We rent spraying machines to rice growers by the day. Hired crews fly, fold, drop and rinse them, and we turn them round overnight. We need a crop-spraying hexacopter with a folding eight-nozzle boom.

1. We will take 200 craft a year.
2. It carries 10 litres (10 kg) and flies 9 minutes loaded, hovering on about 3,400 W. It must use the packs we own: 44.4 V, 16 Ah, 400 A, fused at 300 A, 190 x 152 x 60 mm, 4.2 kg.
3. With its battery and an empty tank it weighs no more than 19 kg.
4. It treats a strip at least 3 m wide and empties the tank within 4 minutes. It takes our stock tips: 110 degree flat fan, 15 mm flange, 0.39 L/min at 3 bar. The line must stand 3.5 bar.
5. Folded, it fits a pickup space 1.2 m wide, 1.0 m long and 0.6 m high.
6. One person unfolds and locks it in 5 minutes and changes the battery in 1 minute, both without tools.
7. With a full tank and one motor dead, it still lands under control.
8. It survives a 3 g landing on one side with a full tank.
9. Protection is IP54. Everything the liquid touches must stand common pesticides.
10. Our yard can change blades and spray tips with hand tools.
11. It costs no more than EUR 3,000 to build, without the battery.
12. We expect a maker with its own machining, sheet-metal work and assembly. Its suppliers should cover plastics and rubber moulding, castings, forgings, extrusions, composite laminates, circuit boards, motors and spray fittings.

# The design

### What 27 kg asks of six rotors

I estimate 16.6 kg dry, so take-off is 26.6 kg. I size for 27 kg, or 27 x 9.81 / 6 = 44 N a rotor. If one motor dies, its opposite must idle to keep balance, and four rotors carry 66 N each.

Motor centres stand 700 mm from the middle and 700 mm from each other. Propellers 656 mm across leave 44 mm between tips. Much larger ones would need longer arms.

Each direct-drive motor is rated at 1.4 N m, which gives 44 N at 3,300 rpm. Its 3 N m peak gives 95 N at 4,900 rpm. The 66 N case needs about 2.1 N m, so it is for landing only. Loaded hover uses all the rated torque. The load eases as the tank empties, but the brief asks for 9 minutes loaded, so the windings' heat is to be measured over that time.

Two 6900 bearings carry the shaft, and a circlip takes the lift. At full speed each blade, about 47 g centred 140 mm out, pulls 0.047 x 0.14 x 513² = 1.7 kN. A 10 mm stainless bush, held above and below the blade, takes that pull.

### Folding 2 m of rotors and 2.8 m of boom

Arms that fold downwards fail. The fold is 407 mm up and the pod ends 428 mm beyond it, so the pod would strike the ground. The arms therefore fold sideways by 110 degrees, all the same way round. The folded pods span about 0.93 m by 0.85 m.

One fold halfway along each boom half would leave it about 1.6 m wide. A single long section folded upright would stand taller than 0.6 m. Two folds come to 1.2 m before any hose loops. Three folds a side, zigzagged at 165 degrees, bring the hinges within 1.11 m.

The boom rises 8 degrees outwards. Its root is only 74 mm up and a nozzle reaches 87 mm below the tube's axis, so a level boom would put the tips in the ground.

### An arm lock without rattle

A plain pinned hinge wears loose, and 0.1 mm across a 40 mm joint becomes 1 mm at the motor. I use the hinge pin only for folding. A threaded sleeve then draws the two socket faces together, by hand.

At 5 N m of hand torque the sleeve pulls with about 750 N. That keeps the joint from tipping open up to 750 x 0.020 = 15 N m, just short of the 44 x 0.39 = 17 N m of loaded hover. Peak lift brings 95 x 0.39 = 37 N m, so beyond 15 N m the sleeve itself carries the load, as a couple of about 1 kN across the joint. An O-ring's drag resists unscrewing, but the joint works in every loaded hover, and a sleeve that shakes loose drops the craft. Each sleeve needs a spring catch, opened by hand, before any craft flies. It must hold the sleeve at whatever angle that comes tight, and stand clear of the sleeve's 32 mm slide and of the folding arm. Its teeth, spring and place are still to be worked out, then tried in loaded hover.

### Aluminium tubes and plates

The arms are 30 x 1 mm drawn 6061-T6. At the outer hub clamp the stress is 95 x 587 / 639 = 87 MPa, about a third of yield. Carbon tubes of the same size would save about 0.34 kg a craft. The mass limit doesn't need that and the cost limit discourages it. Two 2.5 mm laser-cut plates hold the milled arm clamps between them.

### Tank, battery and legs as one frame

The tank hangs between four splayed legs, with the battery in a bay on its top. A battery on the roof would have to come off before the hub could be opened, and would raise the centre of mass. Here it lifts 10 mm over padded stops and slides out backwards. The bay is open at the rear so that it drains.

A 3 g landing on one side puts 27 x 9.81 x 3 / 2 = 397 N on each of two legs. The feet stand 127 mm outside the sockets, which makes 50 N m. Four M3 screws, only 11 mm apart across that bend, can't be trusted with it. The tank is therefore clamped to all four legs and braces them.

The tank is rotationally moulded HDPE, 3 mm thick. At 200 a year the simple tool suits it better than a blow mould. Its 18 threaded inserts sit in blind welded bosses, so no screw hole opens into the liquid.

### Liquid to eight tips

Eight tips pass 8 x 0.39 = 3.1 L/min at 3 bar, which empties 10 litres in 3.2 minutes. The bought diaphragm pump gives 5 L/min open and works to 3.5 bar. The liquid runs through a strainer, flow meter, pump and line filter to both boom halves.

Each nozzle has a spring-loaded diaphragm that stops dripping. The bodies are polypropylene and the valve rubber is FKM, both for the pesticides. Hose slack at every boom fold lets the sections turn.

### Power out to the pods, spray kept out

Motor controllers in the hub would need three heavy phase leads through every fold, and would heat a closed box. I put them in the pods, against the metal under the propeller wash. Each arm then carries two supply leads and one signal lead. Two loose turns in the inner tube supply the 15 to 30 mm that folding draws.

Six controllers at 42 A and the pump draw 255 A at most, under the 300 A fuse. Behind that fuse alone, a lead chafed at a fold could burn on nearly 300 A. Each arm therefore has its own 60 A fuse, above its 42 A peak, soldered to the power board beside its plug. Rubber bungs close the arms off from the hub. A sponge strip seals the hub's seam, and arm seals, grommets, leg sleeves and pod gaskets close the rest. The motors stay open for cooling, so I order their windings varnished.

### What 200 craft a year can pay for

Blades, boom knuckles, nozzle bodies and caps run to between 1,200 and 2,400 pieces a year, so they are injection-moulded. The two hub shells are only 200 each. They are vacuum-formed, which asks for 4 degrees of draft and rounded corners. Clamps, sockets and motor housings are milled or turned from bar. The pod caps share one extruded section. Pump, flight controller, motor windings and magnets, and hose fittings are bought.

### Building and servicing it

The lower plate takes the clamps and power board first, then the wired arms, belly pan, leg sockets and top plate. Legs, tank, skids and boom follow. All plugs on the power board mate from above before the canopy goes on. Battery and propellers come last.

Blades come off with three screws in the propeller's top plate. A spray tip comes out when its cap is unscrewed.

### Check against the brief

**Volume:** the processes suit 200 a year.

**Payload and flight time:** to be tested. The tank is laid out for 10 litres and needs a measured fill. Nine minutes at 3,400 W takes 510 of the pack's 710 Wh. The rotors need 2.9 kW at their shafts, which leaves 15% for losses.

**Mass:** 16.6 kg by estimate, under 19 kg, to be weighed.

**Spraying:** the outer nozzles are 2.73 m apart. Strip width, the 3.2 minute emptying time and the 3.5 bar line are to be tested.

**Folded size:** length (0.85 m) and height (0.48 m) are met. Width is 1.10 m over the hinges. The hose loops have 48 mm a side, to be tried.

**Handling:** missed on locking the arms, until each sleeve has its catch. No step needs a tool. The times are to be tested.

**Motor failure:** the lift is there, at 66 of 95 N. Control isn't shown. The four rotors left can't tip the craft towards or away from the dead arm without also turning it, so the flight controller must let the heading go. Its program for that must be worked out, then tested.

**3 g landing:** missed on a skid's tip, otherwise to be tested, and the point I trust least. It depends on the plastic tank and its bosses. A landing on a skid's tip would bend a 1 mm wall of 6061-T6: even half the load there makes 397 x 171 / 215 = 316 MPa, against a yield of about 275. The skids are therefore 18 x 2 mm tubes of 7075-T6, in which the whole load makes 794 x 171 / 363 = 374 MPa, against about 455. The same landing pushes the nearer leg up with 794 x 299 / 112 = 2.1 kN and pulls the other down with 1.3 kN. The legs, their tees and the tank's bosses must be worked out for that before the first hire.

**IP54 and pesticides:** to be tested. Dust and spray can enter the open motors, so their varnish and bearings must be shown to stand both.

**Yard repairs:** met for blades and tips.

**Cost:** not costed, so the EUR 3,000 isn't shown. Aluminium tubes, formed shells and bought spray parts serve it, but every piece must still be priced at 200 craft a year.

The model still lacks the sleeves' spring catches, and it still has legs not yet worked out for a landing on a skid's tip.

Two weak spots stay open. The inner nozzles clear level ground by only 7 mm, and the foam under the skids is no thicker, so a hard landing can strike them. The boom's root must sit higher on the legs. Nothing on the craft holds a folded arm, so each craft needs a strap for the pickup, which isn't in the model yet. I accept that changing a whole arm means taking the legs off to lower the belly pan, because the screw that keys its tube is underneath.

design.py (build123d, millimetres) builds the pieces and their assembly, and ends with product, the parts list, where each made piece names the folder of its shop programs. Its other words: bodies: what moves as one, the first standing still; joins: how the copies of a body hold; joints: a tree, each at 0 in the pose drawn; stops: copies that meet at the end of a range; couples: gears, screws, belts and cables; springs: their two ends; cables: drawn only; order: each copy with the way it comes from, and how far; show: about six seconds of the product at work; bends: pressed aside as the other moves; carries: the load of its use; yearly: how many are made in a year; spec: the ratings, loads, sizes and flows of such a product; drives: what moves each axis; tools: tool points with their payload; balances: it walks, flies, swims or balances. Part 1 of 4:

FILE: design.py
"""Crop-spraying hexacopter of the 10 litre class with a folding eight-nozzle boom. x points forward, y to the left."""
import functools
import math
from collections import namedtuple

from build123d import *


def sin(degrees):
    return math.sin(math.radians(degrees))


def cos(degrees):
    return math.cos(math.radians(degrees))


def tan(degrees):
    return math.tan(math.radians(degrees))


def polar(radius, degrees):
    return radius * cos(degrees), radius * sin(degrees)


# ---- Threads and holes
PITCH = {3: 0.5, 4: 0.7, 5: 0.8, 8: 1}
CLEAR = {3: 3.4, 4: 4.5, 5: 5.5}
SLIT = 2  # in every milled clamp
CORNER = 3  # inside corners of milled clamps
CLAMP_PLAY, LEAD_IN = 0.1, 0.5  # of a clamp's bore on its tube, and the chamfer at its mouth
SINK_D, KEY_HOLE = 6.7, 3.1  # for an M3 countersunk head, and for the screw that keys an arm's tube
Drill = namedtuple("Drill", "at along d depth tap blind ream sink", defaults=(False, False, False, 0))
X, Y, Z = Vector(1, 0, 0), Vector(0, 1, 0), Vector(0, 0, 1)
UP = (Align.CENTER, Align.CENTER, Align.MIN)

# ---- Leads, over their insulation
BATTERY_LEAD, ARM_LEAD, PHASE_LEAD = 8, 4, 3  # 6, 12 and 14 AWG
SIGNAL_LEAD, PUMP_LEAD, SPRAYER_LEAD = 2.4, 4, 6

# ---- Hub
ARM_Z = 407  # the arms' axes and the seam of the shells
ARM_ANGLES = (30, 90, 150, 210, 270, 330)
HUB_FACES = {0: 142, 30: 142, 60: 135, 90: 128}  # bearing: distance of the wall at the seam, mirrored both ways
HUB_CORNER, SHELL_DRAFT, SHELL_WALL, SEAM_GAP = 16, 4, 1.5, 2
SHELL_WASHER = (7, 3.2, 1)  # seals the screw and takes up the formed wall's tolerance
STRIP_WEB, STRIP_LIP = 3, (0.8, 5)  # the sponge strip in the seam
DOME_TOP, DOME_R, SHOULDER_R = 53, 365, 5
CROWNS = (  # top, radius, and a quarter of the plan at the dome's shoulder height
    (58, 320, ((146, 52), (44, 118))),
    (64.5, 265, ((142, 38), (0, 84))))
CROWN_FOOT, CROWN_LEAN = 26, 42
BELLY_DEPTH, BELLY_CHAMFER = 57, 18
PLATE_T, PLATE_INSET, PLATE_CORNER = 2.5, 4, 12
TOP_OPENING, BOTTOM_OPENING = 118, 102  # the power board lifts out through the upper one
MODULE_X, MODULE_WINDOW, LEG_WINDOW_R, LEG_WINDOW = 98, (36, 30), 102, (44, 30)
BAYS, LEAD_WAY_R, LEAD_WAY_D = (60, 120, 240, 300), 84, 18  # between the arms, where plugs come up through the bottom plate
CLAMP_H, CLAMP_W, CLAMP_T, CLAMP_SCREW_Y = 38, 44, 10, 17
CLAMP_LUG, CLAMP_PINCH_Y, CLAMP_LUG_Z = 33, 28.5, (-7, 5)
CLAMP_RADII = (67, 108)
SPACER_D, SPACER_SCREW_Z, SPACER_SHIFT = 13, 6, 24
END_SPACER = (122, 15)
SEAL_D, SEAL_FLANGE, SEAL_LENGTH, SEAL_LIP = 34, 40, 6, 3
BOARD_T, POWER_BOARD_FLATS, POWER_BOARD_HOLE_R, STANDOFF_H = 1.6, 112, 56, 8
POWER_BOARD_HOLES = [polar(POWER_BOARD_HOLE_R, a) for a in BAYS]
ARM_PLUG_R, ARM_PLUG, ARM_PLUG_PITCH, ARM_PLUG_PIN, ARM_SIGNAL_R = 32, (8, 16, 24), 7.2, 4.5, 46  # XT60
ARM_FUSE_R, ARM_FUSE = 40.5, (7, 12, 5)  # between each arm's plug and its signal lead
POWER_BOARD_Z = STANDOFF_H - CLAMP_H / 2
BATTERY_PADS, BATTERY_HOLE = ((0, -21), (0, 21)), 6
BAY_PLUG_R, CONTROL_PLUG_X, MODULE_PLUG_X = 45, 39, 56
BATTERY_GROMMETS, SPRAYER_GROMMET = ((-8, -86), (-26, -86)), (24, -86)
GROMMET, BATTERY_GROMMET, LEAD_GROMMET = (18, SPRAYER_LEAD, 21), (11, BATTERY_LEAD, 14), (10, SIGNAL_LEAD, 12)  # hole, bore, outside
PLATE_GROMMET = (LEAD_WAY_D, 15, 21)
LEG_HOLE, LEG_SEAL_D, LEG_SEAL_Z = 28, 29.5, (15, 36)  # a sponge sleeve on each leg socket, squeezed by a third
ANTENNA_R, ANTENNA_Z, PUCK_D, PUCK_H = 143, 61, 56, 15
ANTENNA_CLAMP_D, ANTENNA_CLAMP_T, ANTENNA_SEAT = 36, 10, 24
ANTENNA_LEAD_Z = -30

# ---- Arms and their folds
ROTOR_R, ARM_D, ARM_WALL, ARM_START = 700, 30, 1, 60
FOLD_R, FOLD_PIN_Y, FOLD_PIN_D, FOLD_ANGLE = 310, 14, 4, 110
FOLD_D, FOLD_BARREL, FOLD_SEAT, FOLD_WAY, FOLD_FLOOR = 40, 36.2, 30.1, 19, 12
FOLD_THREAD, FOLD_PITCH, FOLD_THREAD_START, FOLD_COLLAR, FOLD_LENGTH = 42, 1.5, 10.5, 13, 58  # M42 x 1.5 on the tongue
FOLD_STEP = (FOLD_D / 2 - FOLD_PIN_Y) / tan(90 - FOLD_ANGLE / 2)  # the steps meet when the arm is folded
EAR_R, EAR_SPAN, TONGUE_W, EAR_PLAY = 4, 22, 12, 0.1  # the ears and the pin alone carry an unlocked arm
FOLD_FACE_Y, SLEEVE_PLAY, LIP_BORE = 6.5, 0.1, 36.4
SLEEVE_D, SLEEVE_BACK, SLEEVE_END, SLEEVE_TRAVEL = 46, 18, 19, 32
RING_BORE, RING_CORD, RING_GROOVE, RING_Z = 34, 1.5, 2, -15.5  # the O-ring under the sleeve's lip, squeezed 20%
FOLD_SCREW_X = SLEEVE_BACK + SLEEVE_TRAVEL + 2.85  # its head stops the sleeve
FLUTE_D, FLUTE_DEPTH, SLEEVE_FLUTES, CAP_FLUTES = 8, 0.7, 16, 30  # for the hand's grip
BUNG_R, BUNG_D, BUNG_T, BUNG_LEAD_Y = 74, 28.6, 4, 6  # the rubber bung that shuts each arm off from the hub

# ---- Motor pods
POD_D, POD_TOP, POD_BOTTOM, POD_DECK = 76, 6, -15, 4
POD_SHOULDER, POD_WALL, POD_BLEND, POD_STOP_T = 46, 3, 6.5, 6
LEAD_WELL_X, LEAD_WELL_W, PHASE_WELL_W, SCREW_WELL_D = -20, 22, 8, 8.5
SADDLE_L, SADDLE_W, SADDLE_D, SADDLE_GAP, SADDLE_LUG = 42, 50, 35, 0.5, 5
SADDLE_SCREWS = [(-POD_SHOULDER - x, y) for x in (9, SADDLE_L - 9) for y in (-21, 21)]
POD_SCREWS = [polar(29, a) for a in (50, 115, 245, 310)]
POD_LEDGE, POD_LEAD_Z, POD_LEAD_D, PHASE_X, PHASE_D, PAD_T = -2.5, -1, 14, 20, 4.5, 0.5
ARM_LEAD_Y, PHASE_PITCH, POD_GASKET_T, POD_GASKET_ROOM = 4, 6, 1.5, 1
COVER_T, COVER_POST, COVER_BUMP = 2, 7, (22, 5)
COVER_BLEND = COVER_T / 2  # in its inside corners
LENS_X, LENS_SIZE, LENS_H, LENS_WALL = -32, (17, 38), 11, 1.5
CONTROLLER_D, CONTROLLER_TAB, SIGNAL_PAD_X = 68, (37, 32), -31
SUPPLY_PADS, PHASE_PADS = [(-26, side * ARM_LEAD_Y) for side in (1, -1)], [(PHASE_X, n * PHASE_PITCH) for n in (-1, 0, 1)]

# ---- Motors: a 6215 outrunner on two 6900 bearings
MOTOR_SCREWS = [polar(20, a) for a in (45, 135, 225, 315)]
BEARING_BORE, BEARING_D, BEARING_W, BEARING_Z = 10, 22, 6, (6, 27)
STATOR_D, STATOR_BORE, STATOR_H, STATOR_Z, SLOTS, POLES, AIR_GAP = 62, 28, 15, 15.5, 24, 28, 0.5
PILOT_D, PILOT_Z, BASE_PAD = 26, 3, 12
BELL_D, BELL_BORE, BELL_Z, BELL_TOP, BELL_CEILING = 73, 70, 11, 39, 35.5
VENTS, VENT_Z, VENT_H, VENT_CUTTER, VENT_R = 8, 32, 3, 40, 50.5  # slots in the bell's rim throw out the air that enters under its skirt
BELL_BOSS, BELL_BOSS_D, SHAFT_END_D, SHAFT_COLLAR_D = 41.5, 32, 8, 13
CIRCLIP_GROOVE, CIRCLIP_T, CIRCLIP_SLOT = 9.6, 1, 1.1  # DIN 471
WAVE_WASHER, WAVE_FREE, WAVE_FITTED = (12.6, 10.1, 0.2), 1.1, 0.8  # preloads both bearings
STACK_SLACK = 0.2  # the bearings' axial play, and what they and the circlip lack of their nominal widths

# ---- Propellers
PIVOT_R, ROOT_R, ROOT_T, ROOT_L, WASHER_T = 30, 14, 6.5, 13, 0.5
HUB_PLATE_T, TOP_PLATE_T, HUB_END_R, HUB_W = 5, 3, 10, 28
HUB_SCREW_X, HUB_SCREW_WELL = 9.5, (7.5, 4.5)  # two screws sunk under the top plate carry the torque
PIVOT_D, BUSH_D, BUSH_SPIGOT, BUSH_FLANGE, ROOT_BORE = 5, 10, 7.5, (14, 2), 10.2  # a blade pulls 1.7 kN at full speed
BLADE_SPRING, BLADE_SPRING_ROOM = (20, 10.2, 0.5, 1.15), 0.8  # DIN 2093 C 20: 220 N on the washers
HUB_BLOCK, HUB_BLOCK_R, BLADE_FOLD = (30, 20), 8, 102
ROOT_Z = BELL_BOSS + HUB_PLATE_T + WASHER_T
TOP_PLATE_Z = ROOT_Z + ROOT_T + WASHER_T + BLADE_SPRING_ROOM
BLADE_ROWS = (  # from the pivot, trailing edge, leading edge, rise, pitch angle, thickness, thickness of the edges
    (ROOT_L, -ROOT_R, ROOT_R, 0, 0, ROOT_T, ROOT_T), (28, -16.5, 14.5, 0.3, 7, 5, 3.6), (46, -25.5, 16.5, 1, 17, 4.5, 1.6),
    (68, -35, 20, 2.2, 20, 4.2, 1), (100, -33, 20.5, 4.4, 17, 4.1, 1), (140, -29, 19, 7.6, 14, 3.8, 1), (180, -25, 17, 11.2, 11.5, 3.4, 1),
    (220, -20.5, 14.5, 15, 10, 2.9, 1), (255, -16.5, 12, 18.6, 8.5, 2.4, 1), (282, -13, 9, 21.4, 8, 2, 1), (298, -9, 3, 23, 7.5, 1.5, 1))
PROP_ANGLES = (90, 39, 39, 119, 86, 14)

# ---- Landing gear
TUBE_D, TUBE_WALL, SKID_WALL = 18, 1, 2  # legs, skids and boom; a landing on a skid's tip would bend a 1 mm wall
SKID_Y, SKID_L, FOAM_D, FOAM_L, LEG_X, LEG_SPLAY = 224, 486, 32, 160, 56, 19
SKID_Z = FOAM_D / 2
TEE_D, TEE_L, TEE_H, TEE_GAP, TEE_LUG_T = 24, 32, 36, 0.4, 4
TEE_LUGS = [(-15.5, 29), (15.5, 29)]
FOAM_X = LEG_X + TEE_L / 2 + 0.5
FOAM_TIES = (42, 95, 125)
SOCKET_D, SOCKET_L, SOCKET_DEPTH, SOCKET_BOLT, SOCKET_PLAY = 25, 56, 34, 8, 0.1
SOCKET_SCREWS = [(x, y) for x in (-6.5, 6.5) for y in (-4, 7)]
LEG_CLAMP_D, LEG_CLAMP_T, LEG_CLAMP_PAD, LEG_CLAMP_EAR, LEG_CLAMP_SCREW, LEG_CLAMP_TOP = 24, 12, 12.5, 27, 20, 1
TANK_CLAMP_Z, PLUG_CLAMP_Z, FILTER_CLAMP_Z = 210, 305, 124
LEG_KNOT, BOOM_KNOT = SOCKET_BOLT + 4.7, 30  # a stay's loops bear on the leg socket's cross bolt and on the first knuckle's pinch lug
SPLITTER_D, SPLITTER_L, SPLITTER_Z, SPLITTER_BEARING, SPLITTER_TIES = 14, 80, 219, 65, (224, 290)  # on the right front leg

# ---- Tank
TANK_TOP, TANK_BOTTOM, TANK_WALL, TANK_EDGE = 283, 120, 3, 7
TANK_FACES = (  # a point and the outward direction of each face on the left; the right ones mirror them
    ((0, 0, TANK_TOP), (0, 0, 1)), ((0, 0, TANK_BOTTOM), (0, 0, -1)),
    ((0, 150, 187), (0, 1, 0.035)), ((0, 150, 187), (0, 1, -1.32)),  # side
    ((120, 150, 187), (0.7, 0.72, 0.035)),  # front corner
    ((172, 0, 158), (1, 0, 0.035)), ((172, 0, 158), (1, 0, -0.7)),  # front
    ((-122, 150, 203), (-0.66, 0.75, 0.47)), ((-122, 150, 203), (-0.66, 0.75, -0.7)),  # rear corner
    ((-172, 0, 203), (-1, 0, 0.42)), ((-172, 0, 203), (-1, 0, -0.58)))  # rear
FILLER_X, FILLER_TILT, PROW_ROOT, PROW_HALF, PROW_R, PROW_SWEEP, PROW_CHIN, PROW_SLOPE = 226, 6, 160, 100, 45, 55, 164, 36
FILLER_Z = 277
WELL_X, WELL_W, WELL_FLOOR = 114, 166, 258  # the battery's bay, open to the rear so that it drains
GROOVE_SPAN = (-17, 32)  # beside each leg
CHANNEL_W, CHANNEL_START, CHANNEL_H = 44, 95, 24
SUMP_X, SUMP_D, SUMP_FOOT_D, SUMP_Z = -38, 120, 52, 100
BOSS_SPIGOT, BOSS_DEPTH, BOSS_FLANGE, BOSS_HEAD = 13, 12, 18, 1.5  # blind, so that no screw hole opens into the liquid
INSERT_ROOT, INSERT_L, INSERT_HOLE = 5.7, 8.2, 5.6  # the usual M4 heat-set insert, 6.3 over its knurl, and its hole
NECK_BORE, NECK_THREAD, NECK_PITCH, NECK_FLANGE, NECK_FLANGE_T, NECK_H = 60, 72, 2, 78, 5, 20
BEAD_D, BEAD_W = 65, 1.2  # the neck's sealing land, narrow enough to seat hand tight
CAP_D, CAP_Z, CAP_TOP_T, GASKET_T, GASKET_ROOM, VENT_D = 82, 7, 3.5, 2, 1.7, 4
OUTLET_D, OUTLET_H, OUTLET_SPIGOT, OUTLET_THREAD, OUTLET_PITCH = 30, 8, 20, 13.16, 1.337  # G1/4
BATTERY, TRAY_L, TRAY_T, STRAP_X, STRAP_W, STRAP_T = (190, 152, 60), 218, 2, 64, 20, 1.2
TRAY_SCREWS = [(x, y) for x in (-102, 102) for y in (-60, 60)]
TRAY_STOP_X, TRAY_STOP_W, TRAY_STOP_H = 95.5, 60, 13  # a padded tab at each end of the pack
TRAY_Z, BATTERY_PAD_T = WELL_FLOOR + BOSS_HEAD, 2
BATTERY_Z = TRAY_Z + TRAY_T + BATTERY_PAD_T
MOUNT_T = 4  # the plates under the tank
MOUNT_Z = TANK_BOTTOM - BOSS_HEAD - MOUNT_T
PUMP_X, PUMP_SIZE, PUMP_MOTOR_D, PUMP_PORT_X = 38, (123, 76, 52), 48, 145
PUSH_IN, PUSH_IN_BORE = 11.6, 8.2  # ports for 8 mm tube
PUMP_Z = MOUNT_Z - PUMP_SIZE[2] / 2
PUMP_FEET = [(x, y) for x in (70, 106) for y in (-31, 31)]
PUMP_PLATE_SCREWS = [(x, y) for x in (44, 122) for y in (-46, 46)]
METER_X, METER_Y, METER_Z, METER_TAB_W, BEND_R = 36, -72, 68, 14, 4
METER_SCREWS_Z, METER_TAB_END, PUMP_PLATE = (88, 97), 82, ((METER_X - METER_TAB_W / 2, 130), (-54, 54))
RADAR_X, RADAR_SIZE = -152, (50, 66, 15)
RADAR_PLATE_SCREWS = [(-108, y) for y in (-24, 24)]
RADAR_SCREWS = [(RADAR_X, y) for y in (-22, 22)]

# ---- Boom
BOOM_Z, BOOM_RISE, BOOM_TIP_Y = 72, 8, 1380
BOOM_FOLDS_Y = (518, 811, 1104)
NOZZLES_Y = (350, 685, 1000, 1365)
KNUCKLE_ROLL = 2  # the folds lean, so that the stowed nozzles clear the ground
BAR_T, BAR_PITCH, BAR_RING, BAR_WEB, BAR_LUG, BAR_PINCH = 10, 25, 25, (-4, 6), (12, 22), 17.5
ROOT_D, ROOT_HEAD, ROOT_BARREL, ROOT_LENGTH, ROOT_BOLT, ROOT_SCREW_X = 38, 15, 24, 44, 33, 6
KNUCKLE_D, KNUCKLE_L, KNUCKLE_FLOOR, KNUCKLE_PIN_Y, KNUCKLE_LUG_R, KNUCKLE_LUG_T = 23.5, 42, 2.5, 17.6, 5.5, 3
KNUCKLE_PLAY, KNUCKLE_PINCH, KNUCKLE_SLIT, BOOM_FOLD, LOCK_D = 0.2, (35, -15.5), 1.2, 165, 4
KNUCKLE_BLEND, KNUCKLE_STOP = 1.4, KNUCKLE_FLOOR + 1  # half the wall, at the lugs' roots and the seat's floor, where it stops the tube
KNUCKLE_SPRING, KNUCKLE_SPRING_ROOM = (8, 4.2, 0.4, 0.6), 0.85  # two DIN 2093 A 8, nested: 420 N on the lugs
HOSE_TIES_Y, THIN_HOSE = (1190, 1175), 6  # left, right
NOZZLE_RING, NOZZLE_RING_W, NOZZLE_PINCH_Z = 24, 12, 14.5
NOZZLE_TEE_Z, NOZZLE_TEE_D, NOZZLE_TEE_L, PORT_THREAD, PORT_DEPTH, PORT_STUD_L = -22, 12, 44, 8, 13.5, 12
NOZZLE_END, NOZZLE_THREAD, NOZZLE_PITCH, CAP_CORE, CAP_RUN_OUT = -77, 18, 1.5, 16.5, 2.5
VALVE_Z, VALVE_DROP, VALVE_RIM, VALVE_LIFT, DIAPHRAGM_T, VALVE_FEED = -35, 35, 32, 0.5, 1, 5
VALVE_PAD_X, VALVE_STEM, VALVE_BORE, FEED_D, FEED_BORE, NOZZLE_WEB = -6, 8, 3.5, 6.6, 2.5, 6
DIAPHRAGM_D, PLUNGER_D, PLUNGER_T, SPRING_D, SPRING_WIRE, SPRING_FITTED, SPRING_FREE = 16, 9, 1.5, 6.5, 0.6, 6.5, 10
TIP_FLANGE, TIP_FLANGE_T, TIP_D, STRAINER_T = 15, 2.5, 10, 1.5  # the usual flanged spray tip
VALVE_THREAD, TIP_THREAD = (19, 27), (67, 75)  # each ends short of the tap's lead in its cap
CONNECTOR_L = 22
VALVES_INWARD = ((True, True, True, True), (False, False, True, True))  # left, right


# ==== Helpers
def section(points):
    """Half the section of a round piece, from (radius, height) points."""
    with BuildSketch(Plane.XZ) as half:
        Polygon(*points, align=None)
    return half.sketch


def revolved(points):
    with BuildPart() as solid:
        revolve(section(points), Axis.Z)
    return solid.part


def drill(holes):
    """Cuts holes in the piece being built. A tapped one has its major diameter; if blind, its core runs three pitches deeper."""
    for hole in holes:
        r = hole.d / 2
        points = [(0, -1), (r, -1), (r, hole.depth), (0, hole.depth)]
        if hole.blind:
            core, end = (r - PITCH[hole.d] / 2, hole.depth + 3 * PITCH[hole.d]) if hole.tap else (r, hole.depth)
            points[3:] = [(core, hole.depth), (core, end)][:2 * hole.tap] + [(0, end + core * tan(31))]
        if hole.sink:
            points[1:2] = [(hole.sink / 2 + 1, -1), (r, hole.sink / 2 - r)]
        with BuildPart() as cutter:
            revolve(section(points), Axis.Z)
        add(Plane(hole.at, z_dir=hole.along) * cutter.part, mode=Mode.SUBTRACT)


def rod(at, along, d, length, mode=Mode.ADD):
    with Locations(Plane(at, z_dir=along)):
        Cylinder(d / 2, length, align=UP, mode=mode)


def tube_bore(middle, along, d, length):
    """A clamp's bore for a tube of that diameter, with its play and a lead-in at each end."""
    r, end = (d + CLAMP_PLAY) / 2, length / 2
    half = [(0, end), (r + LEAD_IN, end), (r, end - LEAD_IN)]
    add(Plane(middle, z_dir=along) * revolved(half + [(x, -z) for x, z in half[::-1]]), mode=Mode.SUBTRACT)


def flute_centres(d, count):
    return [polar((d + FLUTE_D) / 2 - FLUTE_DEPTH, 360 * (n + 0.5) / count) for n in range(count)]


def block(xs, ys, zs, mode=Mode.ADD):
    with Locations((min(xs), min(ys), min(zs))):
        Box(abs(xs[1] - xs[0]), abs(ys[1] - ys[0]), abs(zs[1] - zs[0]), align=Align.MIN, mode=mode)


def patch(xs, ys, radius=0, mode=Mode.ADD):
    with Locations(((xs[0] + xs[1]) / 2, (ys[0] + ys[1]) / 2)):
        size = abs(xs[1] - xs[0]), abs(ys[1] - ys[0])
        RectangleRounded(*size, radius, mode=mode) if radius else Rectangle(*size, mode=mode)


def on_circle(sketch, radius, centre=(0, 0)):
    """The corners of a sketch that lie on a circle and join two different edges."""
    straight = [p for e in sketch.edges().filter_by(GeomType.LINE) for p in (e @ 0, e @ 1)]
    return [v for v in sketch.vertices() if abs(math.dist((v.X, v.Y), centre) - radius) < 1e-4 and any((Vector(v) - p).length < 1e-4 for p in straight)]


def spot(place, x=0, y=0, z=0):
    return (place * Pos(x, y, z)).position


def way(place, direction):
    return spot(place, *direction) - place.position


def facing(at, direction):
    """The place of a screw or nut whose axis points in that direction."""
    return Plane(at, z_dir=direction).location


def each(frames, *places):
    return [frame * place for frame in frames for place in places or [Location()]]


def up_leg(z):
    """How far up a leg, from the skid, a height lies."""
    return (z - SKID_Z) / cos(LEG_SPLAY)


# ==== Frames
HUB = Pos(0, 0, ARM_Z)
ARMS = [HUB * Rot(0, 0, a) for a in ARM_ANGLES]
FOLDS = each(ARMS, Pos(FOLD_R, 0, 0))
PODS = each(ARMS, Pos(ROTOR_R, 0, 0))
ROTORS = [pod * Rot(0, 0, prop - arm) for pod, prop, arm in zip(PODS, PROP_ANGLES, ARM_ANGLES)]
PIVOTS = [Rot(0, 0, a) * Pos(PIVOT_R, 0, ROOT_Z) for a in (0, 180)]
GEARS = [Rot(0, 0, a) * Pos(0, SKID_Y, SKID_Z) * Rot(LEG_SPLAY, 0, 0) for a in (0, 180)]  # left, right: z runs up the legs, y outward
LEGS = each(GEARS, Pos(LEG_X, 0, 0), Pos(-LEG_X, 0, 0))  # left front, left rear, right rear, right front
LEG_TOP = up_leg(ARM_Z - CLAMP_H / 2 - PLATE_T)
SOCKET_FACE = Pos(0, 0, SOCKET_L) * Rot(-LEG_SPLAY, 0, 0)
SOCKETS = each(LEGS, Pos(0, 0, LEG_TOP - SOCKET_L))
TANK_CLAMPS = [leg * Pos(0, 0, up_leg(TANK_CLAMP_Z)) * Rot(0, 180 * (k > 1), 0) for k, leg in enumerate(LEGS)]
PLUG_CLAMP = LEGS[2] * Pos(0, 0, up_leg(PLUG_CLAMP_Z)) * Rot(180, 0, 0)
FILTER_CLAMP = LEGS[0] * Pos(0, 0, up_leg(FILTER_CLAMP_Z))
CLAMP_FOOT = Pos(LEG_CLAMP_SCREW, -LEG_CLAMP_PAD, 0) * Rot(-90, 0, 0)  # where a leg clamp's pad bears; z points at the clamp
FILLER = Pos(FILLER_X, 0, FILLER_Z) * Rot(0, FILLER_TILT, 0)
OUTLET = Pos(SUMP_X, 0, SUMP_Z) * Rot(180, 0, 0)
ROOT_TILT = LEG_SPLAY - BOOM_RISE
ROOT_SEATS = each(GEARS, Pos(0, BAR_WEB[1], up_leg(BOOM_Z)))
BOOMS = each(ROOT_SEATS, Rot(-ROOT_TILT, 0, 0) * Rot(0, 0, 90))  # x runs out along the boom
VALVE = Pos(0, 0, VALVE_Z) * Rot(0, -90 - VALVE_DROP, 0)
WALLS = sorted({(turn % 360, r) for a, r in HUB_FACES.items() for turn in (a, -a, 180 - a, 180 + a)})
SHELL_SPACERS = [Rot(0, 0, a) * Pos(HUB_FACES[60] - (SHELL_WALL / cos(SHELL_DRAFT)) - SPACER_D / 2, side * SPACER_SHIFT, 0) for a,
                 side in ((60, -1), (120, 1), (240, -1), (300, 1))]
SPACERS = SHELL_SPACERS + [Pos(sx * END_SPACER[0], sy * END_SPACER[1], 0) for sx in (-1, 1) for sy in (-1, 1)]
SHELL_SCREWS = [Pos(SPACER_D / 2 - SPACER_SCREW_Z * tan(SHELL_DRAFT), 0, side * SPACER_SCREW_Z) * Rot(0, 90 - side * SHELL_DRAFT, 0) for side in (1, -1)]


def out_boom(y):
    """How far along the boom a distance from the middle lies."""
    return (y - BOOMS[0].position.Y) / cos(BOOM_RISE)


BOOM_JOINTS = [out_boom(y) for y in BOOM_FOLDS_Y]
BOOM_CUTS = list(zip([ROOT_HEAD] + [x + KNUCKLE_STOP for x in BOOM_JOINTS], [x - KNUCKLE_STOP for x in BOOM_JOINTS] + [out_boom(BOOM_TIP_Y)]))
KNUCKLES = [boom * Pos(x, 0, 0) * Rot(180 * ((side + k) % 2) + KNUCKLE_ROLL * (1 - 2 * side), 0, 0) for side, boom in enumerate(BOOMS) for k, x in enumerate(BOOM_JOINTS)]  # pivots behind, before, behind
NOZZLES = [boom * Pos(out_boom(y), 0, 0) * Rot(0, 0, 0 if inward else 180) for boom, ways in zip(BOOMS, VALVES_INWARD) for y, inward in zip(NOZZLES_Y, ways)]


# ==== Hub shells
def hub_outline(inset):
    corners = []
    for (a, p), (b, q) in zip(WALLS, WALLS[1:] + WALLS[:1]):
        p, q = p - inset, q - inset
        corners.append(((p * sin(b) - q * sin(a)) / sin(b - a), (q * cos(a) - p * cos(b)) / sin(b - a)))
    with BuildSketch() as outline:
        Polygon(*corners, align=None)
    return outline.sketch


def faceted(faces, inset):
    """The solid behind a list of (point, outward direction) faces, each moved in by inset."""
    with BuildPart() as solid:
        Box(900, 900, 900)
        for point, normal in faces:
            normal = Vector(normal).normalized()
            split(bisect_by=Plane(Vector(point) - normal * inset, z_dir=normal), keep=Keep.BOTTOM)
    return solid.part


def hub_walls(side):
    return [((*polar(r, a), 0), (*polar(1, a), side * tan(SHELL_DRAFT))) for a, r in WALLS]


def dome(top, radius, inset):
    with BuildPart() as ball:
        with Locations((0, 0, top - radius)):
            Sphere(radius - inset, rotation=(0, 90, 0))
    return Solid(ball.part.solid().wrapped)


@functools.cache
def canopy_body(inset, foot=0):
    with BuildPart() as body:
        add(faceted(hub_walls(1) + [((0, 0, foot - inset), -Z)], inset))
        fillet([e for e in body.edges() if abs((e % 0).Z) > 0.9], HUB_CORNER - inset)
        add(dome(DOME_TOP, DOME_R, inset), mode=Mode.INTERSECT)
        fillet(body.faces().filter_by(GeomType.SPHERE)[0].edges(), SHOULDER_R - inset)
        for top, radius, half in CROWNS:
            plan = list(dict.fromkeys([*half, *[(-x, y) for x, y in half[::-1]], *[(-x, -y) for x, y in half], *[(x, -y) for x, y in half[::-1]]]))
            sides = [((*p, CROWN_FOOT), Vector(q[1] - p[1], p[0] - q[0]).normalized() + Z * tan(CROWN_LEAN)) for p, q in zip(plan, plan[1:] + plan[:1])]
            crown = faceted(sides + [((0, 0, CROWN_FOOT / 2), -Z)], inset) & dome(top, radius, inset)
            add(crown & faceted(hub_walls(1), inset + SHOULDER_R + 1))
    return body.part


@functools.cache
def belly_body(inset, foot=0):
    knee = BELLY_DEPTH - BELLY_CHAMFER
    chamfers = [((*polar(r - knee * tan(SHELL_DRAFT), a), -knee), (*polar(1, a), -1)) for a, r in WALLS]
    with BuildPart() as body:
        add(faceted(hub_walls(-1) + chamfers + [((0, 0, foot + inset), Z), ((0, 0, -BELLY_DEPTH), -Z)], inset))
        fillet([e for e in body.edges() if min((e @ 0).Z, (e @ 1).Z) < -1], 2 * SHOULDER_R - inset)
    return body.part


def shell_holes(side):
    """Half holes for the arms' seals, and holes for the side screws."""
    holes = [Drill((*polar(dict(WALLS)[a] + 1, a), 0), -Vector(polar(1, a)), SEAL_D, 7) for a in ARM_ANGLES]
    for screw in each(SHELL_SPACERS, SHELL_SCREWS[side < 0]):
        holes.append(Drill(spot(screw, z=SHELL_WALL), way(screw, -Z), CLEAR[3], SHELL_WALL + 1))
    return holes


BELLY_HOLES = shell_holes(-1) + [Drill((*SPRAYER_GROMMET, -BELLY_DEPTH), Z, GROMMET[0], 3)]
BELLY_HOLES += [Drill((x, y, -BELLY_DEPTH), Z, BATTERY_GROMMET[0], 3) for x, y in BATTERY_GROMMETS]
BELLY_HOLES += [Drill(socket.position - Z * ARM_Z, way(socket, Z), LEG_HOLE, 44) for socket in SOCKETS]
LEAD_GROMMETS = [facing((0, side * (HUB_FACES[90] + ANTENNA_LEAD_Z * tan(SHELL_DRAFT)), ANTENNA_LEAD_Z), (0, -side, tan(SHELL_DRAFT))) for side in (1, -1)]
BELLY_HOLES += [Drill(place.position, way(place, Z), LEAD_GROMMET[0], SHELL_WALL + 1) for place in LEAD_GROMMETS]


def make_canopy():
    with BuildPart() as canopy:
        add(canopy_body(0, SEAM_GAP / 2))
        add(canopy_body(SHELL_WALL, -1), mode=Mode.SUBTRACT)
        drill(shell_holes(1))
    return canopy.part


def make_belly_pan():
    with BuildPart() as pan:
        add(belly_body(0, -SEAM_GAP / 2))
        add(belly_body(SHELL_WALL, 1), mode=Mode.SUBTRACT)
        drill(BELLY_HOLES)
    return pan.part


# ==== Tank
def both_sides(faces):
    return [*faces, *[((x, -y, z), (i, -j, k)) for (x, y, z), (i, j, k) in faces if j]]


def rounded(faces, inset, radius):
    """A faceted solid with all its edges rounded."""
    with BuildPart() as soft:
        add(faceted(faces, inset + radius))
        offset(amount=radius, kind=Kind.ARC)
    return soft.part


def prow_body(inset):
    """The bow that carries the filler."""
    lean = 0.035
    flanks = [((FILLER_X + PROW_R * cos(a), PROW_R * sin(a), FILLER_Z), (cos(a), sin(a), lean)) for a in (PROW_SWEEP, 0)]
    faces = flanks + [(Vector(TANK_FACES[3][0]) + Z * 3, TANK_FACES[3][1]), ((0, PROW_HALF, FILLER_Z), (0, 1, lean)), ((PROW_ROOT - 35, 0, 0), (-1, 0, 0)),
                      ((0, 0, TANK_TOP - 1), (0, 0, 1)),
                      ((FILLER_X, 0, FILLER_Z), (sin(FILLER_TILT), 0, cos(FILLER_TILT))), ((PROW_ROOT, 0, PROW_CHIN), (sin(PROW_SLOPE), 0, -cos(PROW_SLOPE)))]
    with BuildPart() as prow:
        add(faceted(both_sides(faces), TANK_EDGE))
        fillet([e for e in prow.edges() if abs((e % 0).Z) > 0.9 and e.center().X > FILLER_X], PROW_R - 2 - TANK_EDGE)
        offset(amount=TANK_EDGE - inset, kind=Kind.ARC)
    return prow.part


def tank_hollows(inset):
    """The battery's bay, a groove for each leg, and the channel under the bow."""
    lean = 0.05
    deck = [((-200, 0, 0), (-1, 0, 0)), ((0, 0, WELL_FLOOR), (0, 0, -1)), ((0, 0, TANK_TOP + 30), (0, 0, 1))]
    hollows = [both_sides(deck + [((x, 0, WELL_FLOOR), (1, 0, -lean)), ((0, y, WELL_FLOOR), (0, 1, -lean))]) for x, y in ((WELL_X, WELL_W / 2), (-WELL_X, WELL_W))]
    for clamp in TANK_CLAMPS:
        floor = spot(clamp, y=-LEG_CLAMP_PAD - BOSS_HEAD)
        out = math.copysign(1, floor.Y)
        hollows.append([(floor, way(clamp, -Y)), (floor + X * GROOVE_SPAN[0], (-1, -out * lean, -lean)), (floor + X * GROOVE_SPAN[1], (1, -out * lean, -lean)),
                        ((0, out * 200, 0), (0, out, 0)), ((0, 0, TANK_TOP + 30), Z), ((0, 0, TANK_BOTTOM), -Z)])
    hollows.append(both_sides([((0, CHANNEL_W / 2, TANK_BOTTOM), (0, 1, 0.2)), ((CHANNEL_START, 0, TANK_BOTTOM), (-1, 0, 1)), ((220, 0, 0), (1, 0, 0)),
                               ((0, 0, TANK_BOTTOM + CHANNEL_H), (0, 0, 1)), ((0, 0, TANK_BOTTOM - 30), (0, 0, -1))]))
    return [rounded(faces, -inset, TANK_WALL + inset) for faces in hollows]


@functools.cache
def tank_body(inset):
    slope = (SUMP_D - SUMP_FOOT_D) / 2 / (TANK_BOTTOM - SUMP_Z)
    foot, rise = SUMP_FOOT_D / 2 - inset * (math.hypot(1, slope) - slope), TANK_BOTTOM - SUMP_Z + 2
    with BuildPart() as sump:
        with Locations((SUMP_X, 0, SUMP_Z + inset)):
            Cone(foot, foot + slope * rise, rise, align=UP)
        fillet(sump.edges().filter_by(GeomType.CIRCLE).sort_by(Axis.Z)[0], TANK_EDGE - inset)
    with BuildPart() as body:
        add(rounded(both_sides(TANK_FACES), inset, TANK_EDGE - inset))
        add(prow_body(inset))
        add(sump.part)
        for hollow in tank_hollows(inset):
            add(hollow, mode=Mode.SUBTRACT)
    return body.part


FRONT_AT, FRONT_WAY = map(Vector, TANK_FACES[6])
LEVEL_SENSOR = facing(Vector(TANK_FACES[3][0]) + X * 8 + Vector(0, TANK_FACES[3][1][2], -1) * 52, TANK_FACES[3][1])
INSERTS = ([clamp * CLAMP_FOOT * Pos(0, 0, -BOSS_HEAD) for clamp in TANK_CLAMPS] + [Pos(x, y, WELL_FLOOR) for x, y in TRAY_SCREWS]
           + [facing((x, y, TANK_BOTTOM), -Z) for x, y in PUMP_PLATE_SCREWS + RADAR_PLATE_SCREWS] + [LEVEL_SENSOR]
           + [facing(FRONT_AT + Vector(FRONT_WAY.Z, 0, -1) * 15 + Y * y, FRONT_WAY) for y in (-38, 38)]
           + [Pos(PROW_ROOT, 0, PROW_CHIN) * Rot(0, 180 - PROW_SLOPE, 0) * Pos(-32, 0, 0)])  # the last three are for an obstacle radar
TANK_HOLES = [Drill(place.position, way(place, -Z), BOSS_SPIGOT, TANK_WALL + 1) for place in INSERTS]
TANK_HOLES.append(Drill(OUTLET.position, Z, OUTLET_SPIGOT, TANK_WALL + 1))
FILLER_HOLE = Drill(FILLER.position, way(FILLER, -Z), NECK_BORE + 6, TANK_WALL + 1)


def make_tank():
    with BuildPart() as tank:
        add(tank_body(0))
        add(tank_body(TANK_WALL), mode=Mode.SUBTRACT)
        drill(TANK_HOLES + [FILLER_HOLE])
    return tank.part


# ==== Blades
def blade_section(x, back, front, rise, pitch, thick, edge):
    """A cambered section with blunt edges, about its chord line."""
    steps = (0, 0.1, 0.25, 0.45, 0.65, 0.8, 0.92, 1)
    chord = [Vector(x, back + s * (front - back), ROOT_T / 2 + rise + (back + s * (front - back)) * tan(pitch)) for s in steps]
    swell = [(thick - edge) * sin(180 * s ** 1.7) for s in steps]
    upper = [p + Z * (edge / 2 + 0.9 * t) for p, t in zip(chord, swell)]
    lower = [p - Z * (edge / 2 + 0.1 * t) for p, t in zip(chord, swell)]
    return Face(Wire([Edge.make_spline(upper, parameters=list(steps)), Edge.make_line(upper[-1], lower[-1]),
                      Edge.make_spline(lower, parameters=list(steps)), Edge.make_line(lower[0], upper[0])]))


@functools.cache
def make_blade_ccw():
    with BuildPart() as blade:
        loft([blade_section(*row) for row in BLADE_ROWS])
        with BuildSketch():
            Circle(ROOT_R)
            patch((0, ROOT_L), (-ROOT_R, ROOT_R))
            Circle(ROOT_BORE / 2, mode=Mode.SUBTRACT)
        extrude(amount=ROOT_T)
    return blade.part


def make_blade_cw():
    with BuildPart() as blade:
        add(make_blade_ccw())
        mirror(about=Plane.XZ, mode=Mode.REPLACE)
    return blade.part


# ==== Hub
CLAMP_PLACES = each(ARMS, *[Pos(r, 0, 0) for r in CLAMP_RADII])
PLATE_POSTS = [spot(clamp, y=y) for clamp in CLAMP_PLACES for y in (-CLAMP_SCREW_Y, CLAMP_SCREW_Y)] + [place.position for place in SPACERS]
SOCKET_POSTS = [spot(socket * SOCKET_FACE, x, y) for socket in SOCKETS for x, y in SOCKET_SCREWS]
ARM_KEYS = [clamp.position for clamp in CLAMP_PLACES[::2]]  # a screw through each inner clamp sets its tube's roll and depth
LEAD_WAYS = [polar(LEAD_WAY_R, a) for a in BAYS]
PLATE_THREAD = 8.5  # the screws' countersunk heads locate the clamps and take the arms' shear without slip
TOP_PLATE_HOLES = [Drill((p.X, p.Y, PLATE_T), -Z, 3.2, PLATE_T + 1, sink=SINK_D) for p in PLATE_POSTS]
BOTTOM_PLATE_HOLES = [Drill((p.X, p.Y, 0), Z, 3.2, PLATE_T + 1, sink=SINK_D) for p in PLATE_POSTS + ARM_KEYS]


def plate_outline():
    with BuildSketch() as outline:
        add(hub_outline(PLATE_INSET))
        fillet(outline.vertices(), PLATE_CORNER)
    return outline.sketch


def top_plate_blank():
    with BuildSketch() as opening:
        RegularPolygon(TOP_OPENING / 2, 6, major_radius=False)
        fillet(opening.vertices(), PLATE_CORNER)
    with BuildSketch() as blank:
        add(plate_outline())
        add(opening.sketch, mode=Mode.SUBTRACT)
        with GridLocations(2 * MODULE_X, 0, 2, 1):
            RectangleRounded(*MODULE_WINDOW, 5, mode=Mode.SUBTRACT)
        with Locations(*[Rot(0, 0, a) * Pos(LEG_WINDOW_R, 0) for a in BAYS]):  # over the leg sockets' screws
            RectangleRounded(*LEG_WINDOW, 8, mode=Mode.SUBTRACT)
        with Locations(*[(p.X, p.Y) for clamp in CLAMP_PLACES for p in [spot(clamp, y=CLAMP_PINCH_Y)]]):  # over the pinch screws
            Circle(CLEAR[4] / 2, mode=Mode.SUBTRACT)
    return blank.sketch


def bottom_plate_blank():
    with BuildSketch() as blank:
        add(plate_outline())
        Circle(BOTTOM_OPENING / 2, mode=Mode.SUBTRACT)
        with Locations(*LEAD_WAYS):
            Circle(LEAD_WAY_D / 2, mode=Mode.SUBTRACT)
        with Locations(*[(p.X, p.Y) for p in SOCKET_POSTS], *POWER_BOARD_HOLES):
            Circle(CLEAR[3] / 2, mode=Mode.SUBTRACT)
    return blank.sketch


def make_top_plate():
    with BuildPart() as plate:
        extrude(top_plate_blank(), PLATE_T)
        drill(TOP_PLATE_HOLES)
    return plate.part


def make_bottom_plate():
    with BuildPart() as plate:
        extrude(bottom_plate_blank(), PLATE_T)
        drill(BOTTOM_PLATE_HOLES)
    return plate.part


def pinch(at, along, span):
    """A pinch screw's hole through two lugs and the slit between them."""
    return [Drill(at, along, 3, span, tap=True), Drill(at, along, CLEAR[3], span / 2)]


ARM_CLAMP_HOLES = [Drill((0, y, side * CLAMP_H / 2), Z * -side, 3, PLATE_THREAD, True, True) for y in (-CLAMP_SCREW_Y, CLAMP_SCREW_Y) for side in (1, -1)]
ARM_CLAMP_HOLES.append(Drill((0, 0, -CLAMP_H / 2), Z, 3, (CLAMP_H - ARM_D) / 2 + 1, tap=True))
ARM_CLAMP_HOLES += pinch((0, CLAMP_PINCH_Y, CLAMP_LUG_Z[1]), -Z, CLAMP_LUG_Z[1] - CLAMP_LUG_Z[0])


def make_arm_clamp():
    with BuildPart() as clamp:
        with BuildSketch(Plane.YZ) as outline:
            RectangleRounded(CLAMP_W, CLAMP_H, 1.5)
            patch((0, CLAMP_LUG), CLAMP_LUG_Z, 1.5)
            fillet([v for v in outline.vertices() if abs(v.X - CLAMP_W / 2) < 1e-4 and abs(v.Y) < CLAMP_H / 4], CORNER)
            patch((0, CLAMP_LUG + 1), (-SLIT / 2, SLIT / 2), mode=Mode.SUBTRACT)
        extrude(amount=CLAMP_T / 2, both=True)
        tube_bore((0, 0, 0), X, ARM_D, CLAMP_T)
        drill(ARM_CLAMP_HOLES)
    return clamp.part


SPACER_END_R = SPACER_D / 2 - CLAMP_H / 2 * tan(SHELL_DRAFT)  # tapered both ways, to lie against the shells
SPACER_HOLES = [Drill((0, 0, side * CLAMP_H / 2), Z * -side, 3, PLATE_THREAD, True, True) for side in (1, -1)]
SPACER_CROSS_HOLES = [Drill(screw.position, way(screw, -Z), 3, SPACER_D, tap=True) for screw in SHELL_SCREWS]


def make_hub_spacer():
    with BuildPart() as spacer:
        revolve(section([(0, -CLAMP_H / 2), (SPACER_END_R, -CLAMP_H / 2), (SPACER_D / 2, 0), (SPACER_END_R, CLAMP_H / 2), (0, CLAMP_H / 2)]), Axis.Z)
        drill(SPACER_HOLES + SPACER_CROSS_HOLES)
    return spacer.part


def make_arm_seal():
    bore, body = ARM_D / 2 - 0.35, SEAL_D / 2 + 0.25  # stretched on the tube and squeezed by the shells
    with BuildPart() as seal:
        revolve(section([(bore, -SEAL_LENGTH), (body, -SEAL_LENGTH), (body, 0), (SEAL_FLANGE / 2, 0), (SEAL_FLANGE / 2, SEAL_LIP), (bore, SEAL_LIP)]), Axis.Z)
        fillet(seal.edges().filter_by(GeomType.CIRCLE).group_by(Axis.Z)[-1].sort_by(SortBy.RADIUS)[-1], 2)
    return seal.part


def make_power_board():
    with BuildPart() as board:
        with BuildSketch() as outline:
            RegularPolygon(POWER_BOARD_FLATS / 2, 6, major_radius=False)
            fillet(outline.vertices(), 10)
            with Locations(*POWER_BOARD_HOLES):
                Circle(1.6, mode=Mode.SUBTRACT)
            with PolarLocations(ARM_PLUG_R, len(ARM_ANGLES), ARM_ANGLES[0]), GridLocations(0, ARM_PLUG_PITCH, 1, 2):
                Circle(ARM_PLUG_PIN / 2, mode=Mode.SUBTRACT)
            with Locations(*BATTERY_PADS):
                Circle(BATTERY_HOLE / 2, mode=Mode.SUBTRACT)
        extrude(amount=BOARD_T)
    return board.part


ANTENNA_PINCH = (0, 6, -22.5)
ANTENNA_CLAMP_HOLES = [Drill((0, 0, ANTENNA_SEAT), -Z, 5, 12, tap=True)] + pinch(ANTENNA_PINCH, -Y, 12)


def make_antenna_clamp():
    with BuildPart() as clamp:
        with BuildSketch(Plane.YZ) as outline:
            Circle(ANTENNA_CLAMP_D / 2)
            patch((-6, 6), (ANTENNA_PINCH[2] - 4, ANTENNA_SEAT), 1)
            fillet(on_circle(outline, ANTENNA_CLAMP_D / 2), CORNER)
            patch((-SLIT / 2, SLIT / 2), (-ARM_D, 0), mode=Mode.SUBTRACT)
        extrude(amount=ANTENNA_CLAMP_T / 2, both=True)
        tube_bore((0, 0, 0), X, ARM_D, ANTENNA_CLAMP_T)
        drill(ANTENNA_CLAMP_HOLES)
    return clamp.part


STALK_H = ANTENNA_Z - ANTENNA_SEAT
STALK = [(0, -8), (1.9, -8), (2.5, -7.4), (2.5, -2), (1.9, -2), (1.9, 0), (3.5, 0), (3.5, STALK_H - 6), (11, STALK_H - 1.5), (11, STALK_H), (0, STALK_H)]  # M5 stud


def make_antenna_stalk():
    with BuildPart() as stalk:
        revolve(section(STALK), Axis.Z)
    return stalk.part


def cross_holes(d, at):
    return [Drill((side * d / 2, 0, at), X * -side, 3.2, 2.5) for side in (1, -1)]


def key_hole(at):
    """In an arm tube's underside, where it is bent least."""
    return [Drill((ARM_D / 2, 0, at), -X, KEY_HOLE, 2.5)]


def tube(d, wall, length, holes=()):
    with BuildPart() as cut:
        with BuildSketch():
            Circle(d / 2)
            Circle(d / 2 - wall, mode=Mode.SUBTRACT)
        extrude(amount=length)
        drill(holes)
    return cut.part


LEG_START, OUTER_ARM_L = TUBE_D / 2, ROTOR_R - POD_SHOULDER - FOLD_R - FOLD_FLOOR
TUBES = {  # diameter, wall, length, holes
    "inner arm": (ARM_D, ARM_WALL, FOLD_R - FOLD_FLOOR - ARM_START,
                  cross_holes(ARM_D, FOLD_R - FOLD_SCREW_X - ARM_START) + key_hole(CLAMP_RADII[0] - ARM_START)),
    "outer arm": (ARM_D, ARM_WALL, OUTER_ARM_L, cross_holes(ARM_D, FOLD_SCREW_X - FOLD_FLOOR) + key_hole(OUTER_ARM_L - SADDLE_L / 2)),
    "leg": (TUBE_D, TUBE_WALL, LEG_TOP - SOCKET_L + SOCKET_DEPTH - LEG_START, cross_holes(TUBE_D, LEG_TOP - SOCKET_L + SOCKET_BOLT - LEG_START)),
    "skid": (TUBE_D, SKID_WALL, SKID_L, cross_holes(TUBE_D, SKID_L / 2 - LEG_X) + cross_holes(TUBE_D, SKID_L / 2 + LEG_X)),
    "boom root": (TUBE_D, TUBE_WALL, BOOM_CUTS[0][1] - BOOM_CUTS[0][0], cross_holes(TUBE_D, ROOT_BOLT - ROOT_HEAD)),
    "boom middle": (TUBE_D, TUBE_WALL, BOOM_CUTS[1][1] - BOOM_CUTS[1][0], []),
    "boom tip": (TUBE_D, TUBE_WALL, BOOM_CUTS[3][1] - BOOM_CUTS[3][0], []),
    "leg seal": (LEG_SEAL_D, (LEG_SEAL_D - SOCKET_D) / 2 + 0.25, LEG_SEAL_Z[1] - LEG_SEAL_Z[0], []),
    "foam": (FOAM_D, (FOAM_D - TUBE_D) / 2 + 0.25, FOAM_L, [])}


def make_inner_arm_tube():
    return tube(*TUBES["inner arm"])


def make_outer_arm_tube():
    return tube(*TUBES["outer arm"])


def make_leg():
    return tube(*TUBES["leg"])


def make_skid():
    return tube(*TUBES["skid"])


def make_boom_root_tube():
    return tube(*TUBES["boom root"])


def make_boom_middle_tube():
    return tube(*TUBES["boom middle"])


def make_boom_tip_tube():
    return tube(*TUBES["boom tip"])


def make_skid_foam():
    return tube(*TUBES["foam"])


def make_leg_seal():
    return tube(*TUBES["leg seal"])

def lead_disc(d, thickness, drop, spread):
    """A soft disc that grips an arm's three leads side by side."""
    with BuildPart() as disc:
        with BuildSketch():
            Circle(d / 2)
            for y, lead in ((-spread, ARM_LEAD), (0, SIGNAL_LEAD), (spread, ARM_LEAD)):
                with Locations((drop, y)):
                    Circle(lead / 2, mode=Mode.SUBTRACT)
        extrude(amount=thickness)
    return disc.part


def make_arm_bung():
    return lead_disc(BUNG_D, BUNG_T, -POD_LEAD_Z, BUNG_LEAD_Y)


# ==== Arm fold: the sockets' faces meet on z = 0, and the pin lies along x
FOLD_INSIDE = [(FOLD_SEAT / 2 + 0.5, -FOLD_LENGTH), (FOLD_SEAT / 2, -FOLD_LENGTH + 0.5), (FOLD_SEAT / 2, -FOLD_FLOOR), (FOLD_WAY / 2, -FOLD_FLOOR),
               (FOLD_WAY / 2, EAR_R)]
FOLD_TAIL = [(FOLD_BARREL / 2, -FOLD_LENGTH + 0.6), (FOLD_BARREL / 2 - 0.6, -FOLD_LENGTH)]
FORK_OUTSIDE = [(FOLD_D / 2, EAR_R), (FOLD_D / 2, 0.3 - FOLD_COLLAR), (FOLD_D / 2 - 0.3, -FOLD_COLLAR), (FOLD_BARREL / 2, -FOLD_COLLAR), *FOLD_TAIL]
TONGUE_OUTSIDE = [(FOLD_D / 2, EAR_R), (FOLD_D / 2, 1 - FOLD_THREAD_START), (FOLD_THREAD / 2, -FOLD_THREAD_START), (FOLD_THREAD / 2, -SLEEVE_END),
                  (FOLD_BARREL / 2, -SLEEVE_END - 3), *FOLD_TAIL]
RING_SEAT = (RING_Z - RING_GROOVE / 2, RING_Z + RING_GROOVE / 2)
FORK_EARS = [(side * (TONGUE_W / 2 + EAR_PLAY), side * EAR_SPAN / 2) for side in (1, -1)]
TONGUE_EARS = [(-TONGUE_W / 2, TONGUE_W / 2)]


def fold_holes(pin, span):
    return [Drill((span / 2, FOLD_PIN_Y, 0), -X, pin, span + 1, ream=True)] + [Drill((side * FOLD_BARREL / 2, 0, -FOLD_SCREW_X), X * -side, 3, 4, tap=True)
                                                                               for side in (1, -1)]


FORK_HOLES = fold_holes(FOLD_PIN_D - 0.02, EAR_SPAN)
TONGUE_HOLES = fold_holes(FOLD_PIN_D + 0.1, TONGUE_W)  # the locked arm puts no load on the pin


def fold_socket(outside, ears, holes):
    with BuildPart() as socket:
        blank = revolve(section(outside + FOLD_INSIDE), Axis.Z)
        block((-FOLD_D, FOLD_D), (-FOLD_D, FOLD_D), (0, EAR_R), Mode.SUBTRACT)
        block((-FOLD_D, FOLD_D), (FOLD_FACE_Y, FOLD_D), (-FOLD_STEP, 0), Mode.SUBTRACT)
        for ear in ears:
            block(ear, (FOLD_PIN_Y - EAR_R, FOLD_PIN_Y + EAR_R), (-FOLD_STEP, 0))
            rod((min(ear), FOLD_PIN_Y, 0), X, 2 * EAR_R, abs(ear[1] - ear[0]))
        add(blank, mode=Mode.INTERSECT)  # the ears' corners keep the turned face, so that the sleeve slides over them
        drill(holes)
    return socket.part


def make_fold_fork():
    groove = [(FOLD_BARREL / 2, RING_SEAT[1]), (RING_BORE / 2, RING_SEAT[1]), (RING_BORE / 2, RING_SEAT[0]), (FOLD_BARREL / 2, RING_SEAT[0])]
    return fold_socket(FORK_OUTSIDE[:4] + groove + FOLD_TAIL, FORK_EARS, FORK_HOLES)


def make_fold_tongue():
    return fold_socket(TONGUE_OUTSIDE, TONGUE_EARS, TONGUE_HOLES)


# The sleeve is a union nut: its lip catches the fork's collar and its thread draws the tongue's face onto the fork's, with 750 N at 5 N m.
# The faces and the sleeve take the arm's 37 N m as a couple of about 1 kN; the O-ring's drag only resists unscrewing.
SLEEVE_BORE, RELIEF_D, SLEEVE_RELIEF = FOLD_D + SLEEVE_PLAY, FOLD_THREAD + 0.2, (FOLD_THREAD_START - 3, FOLD_THREAD_START)
SLEEVE_OUTSIDE = [(SLEEVE_D / 2 - 0.6, -SLEEVE_BACK), (SLEEVE_D / 2, 0.6 - SLEEVE_BACK), (SLEEVE_D / 2, SLEEVE_END - 0.5), (SLEEVE_D / 2 - 0.5, SLEEVE_END)]
SLEEVE_LIP = [(SLEEVE_BORE / 2, -FOLD_COLLAR), (LIP_BORE / 2 + LEAD_IN, -FOLD_COLLAR), (LIP_BORE / 2, -FOLD_COLLAR - 2 * LEAD_IN), (LIP_BORE / 2, -SLEEVE_BACK)]
SLEEVE_INSIDE = [(FOLD_THREAD / 2, SLEEVE_END), (FOLD_THREAD / 2, SLEEVE_RELIEF[1]), (RELIEF_D / 2, SLEEVE_RELIEF[1]), (RELIEF_D / 2, SLEEVE_RELIEF[0]),
                 (SLEEVE_BORE / 2, SLEEVE_RELIEF[0]), *SLEEVE_LIP]
SLEEVE_GROOVES, GRIP_GROOVE, SLEEVE_FLUTE_L = (-4, 3), (2, 0.8), 15


def make_lock_sleeve():
    with BuildPart() as sleeve:
        revolve(section(SLEEVE_OUTSIDE + SLEEVE_INSIDE), Axis.Z)
        with BuildSketch(Plane.XZ):
            for z in SLEEVE_GROOVES:
                patch((SLEEVE_D / 2 - GRIP_GROOVE[1], SLEEVE_D), (z, z + GRIP_GROOVE[0]))
        revolve(axis=Axis.Z, mode=Mode.SUBTRACT)
        with Locations(*[(x, y, -SLEEVE_BACK) for x, y in flute_centres(SLEEVE_D, SLEEVE_FLUTES)]):
            Cylinder(FLUTE_D / 2, SLEEVE_FLUTE_L, align=UP, mode=Mode.SUBTRACT)
    return sleeve.part


# ==== Motor pod
def pod_outline(inset=0, reach=POD_SHOULDER, corner=0):
    with BuildSketch() as outline:
        Circle(POD_D / 2 - inset)
        patch((-reach + inset, 0), (-SADDLE_W / 2 + inset, SADDLE_W / 2 - inset))
        fillet(on_circle(outline, POD_D / 2 - inset), POD_BLEND + inset)
        if corner:
            fillet(outline.vertices().group_by(Axis.X)[0], corner)
    return outline.sketch


def pod_wells():
    """Room behind the controller for its leads and the motor's screws; all the rest of its back lies on the pod."""
    with BuildSketch() as wells:
        patch((POD_WALL - POD_SHOULDER, LEAD_WELL_X), (-LEAD_WELL_W / 2, LEAD_WELL_W / 2), 4.5)
        with Locations((PHASE_X, 0)):
            SlotCenterToCenter(2 * PHASE_PITCH, PHASE_WELL_W, rotation=90)
        with Locations(*MOTOR_SCREWS):
            Circle(SCREW_WELL_D / 2)
    return wells.sketch


POD_TOP_HOLES = [Drill((x, y, POD_TOP), -Z, d, POD_DECK + 1) for d, places in ((CLEAR[4], MOTOR_SCREWS), (PHASE_D, PHASE_PADS)) for x, y in places]
POD_TOP_HOLES += [Drill((x, y, POD_TOP), -Z, 3, POD_TOP - POD_LEDGE + 1, tap=True) for x, y in POD_SCREWS]
POD_TOP_HOLES += [Drill((x, y, -SADDLE_GAP), -Z, 3, 12, tap=True) for x, y in SADDLE_SCREWS]
POD_LEAD_HOLE = Drill((-POD_SHOULDER, 0, POD_LEAD_Z), X, POD_LEAD_D, POD_WALL + 1)
POD_KEY_HOLE = Drill((-POD_SHOULDER - SADDLE_L / 2, 0, -SADDLE_D / 2), Z, 3, (SADDLE_D - ARM_D) / 2 + 1, tap=True)  # sets the motor upright


def make_motor_pod():
    heel = math.degrees(math.atan2(SADDLE_LUG + 1, SADDLE_W / 2) + math.acos(SADDLE_D / 2 / math.hypot(SADDLE_W / 2, SADDLE_LUG + 1)))
    with BuildPart() as pod:
        extrude(Plane.XY.offset(POD_BOTTOM) * pod_outline(), POD_TOP - POD_BOTTOM)
        with BuildSketch(Plane.YZ.offset(-POD_SHOULDER)):  # the saddle for the tube
            Circle(SADDLE_D / 2)
            Polygon((SADDLE_W / 2, 0), (-SADDLE_W / 2, 0), (-SADDLE_W / 2, -SADDLE_LUG - 1), polar(SADDLE_D / 2, 180 + heel), polar(SADDLE_D / 2, -heel),
                    (SADDLE_W / 2, -SADDLE_LUG - 1), align=None)
            patch((-SADDLE_W, SADDLE_W), (-SADDLE_GAP, SADDLE_D), mode=Mode.SUBTRACT)
            Circle(ARM_D / 2, mode=Mode.SUBTRACT)
        extrude(amount=-SADDLE_L)
        with BuildSketch(Plane.YZ.offset(-POD_SHOULDER)) as stop:  # the hump that closes the tube's end
            Circle(SADDLE_D / 2)
            patch((-SADDLE_W, SADDLE_W), (-SADDLE_D, POD_TOP))
            fillet(on_circle(stop, SADDLE_D / 2), POD_BLEND)
            patch((-SADDLE_W, SADDLE_W), (-SADDLE_D, POD_TOP), mode=Mode.SUBTRACT)
        extrude(amount=POD_STOP_T)
        extrude(Plane.XY.offset(POD_BOTTOM) * pod_outline(POD_WALL, corner=4.5), POD_LEDGE - POD_BOTTOM, mode=Mode.SUBTRACT)  # the controller's room
        extrude(Plane.XY.offset(POD_LEDGE) * pod_wells(), POD_TOP - POD_DECK - POD_LEDGE, mode=Mode.SUBTRACT)
        rod((0, 0, POD_TOP), -Z, PILOT_D, POD_DECK, Mode.SUBTRACT)
        drill(POD_TOP_HOLES + [POD_LEAD_HOLE, POD_KEY_HOLE])
    return pod.part


CAP_TOP = SADDLE_GAP + SADDLE_LUG
POD_CAP_HOLES = [Drill((x + POD_SHOULDER, y, CAP_TOP), -Z, CLEAR[3], SADDLE_LUG + 1) for x, y in SADDLE_SCREWS]


def pod_cap_profile():
    with BuildSketch() as profile:
        Circle(SADDLE_D / 2)
        patch((-SADDLE_W / 2, SADDLE_W / 2), (SADDLE_GAP, CAP_TOP), 1)
        patch((-SADDLE_W, SADDLE_W), (-SADDLE_D, SADDLE_GAP), mode=Mode.SUBTRACT)
        Circle(ARM_D / 2, mode=Mode.SUBTRACT)
        fillet(on_circle(profile, SADDLE_D / 2), 1)
        fillet(on_circle(profile, ARM_D / 2), 0.5)
    return profile.sketch


def make_pod_cap():
    with BuildPart() as cap:
        extrude(Plane.YZ * pod_cap_profile(), -SADDLE_L)
        drill(POD_CAP_HOLES)
    return cap.part


CONTROLLER_Z, COVER_Z = POD_LEDGE - PAD_T, POD_BOTTOM - POD_GASKET_ROOM
COVER_POST_H = CONTROLLER_Z - BOARD_T - COVER_Z
COVER_BALL = (COVER_BUMP[0] ** 2 / 4 + COVER_BUMP[1] ** 2) / (2 * COVER_BUMP[1])
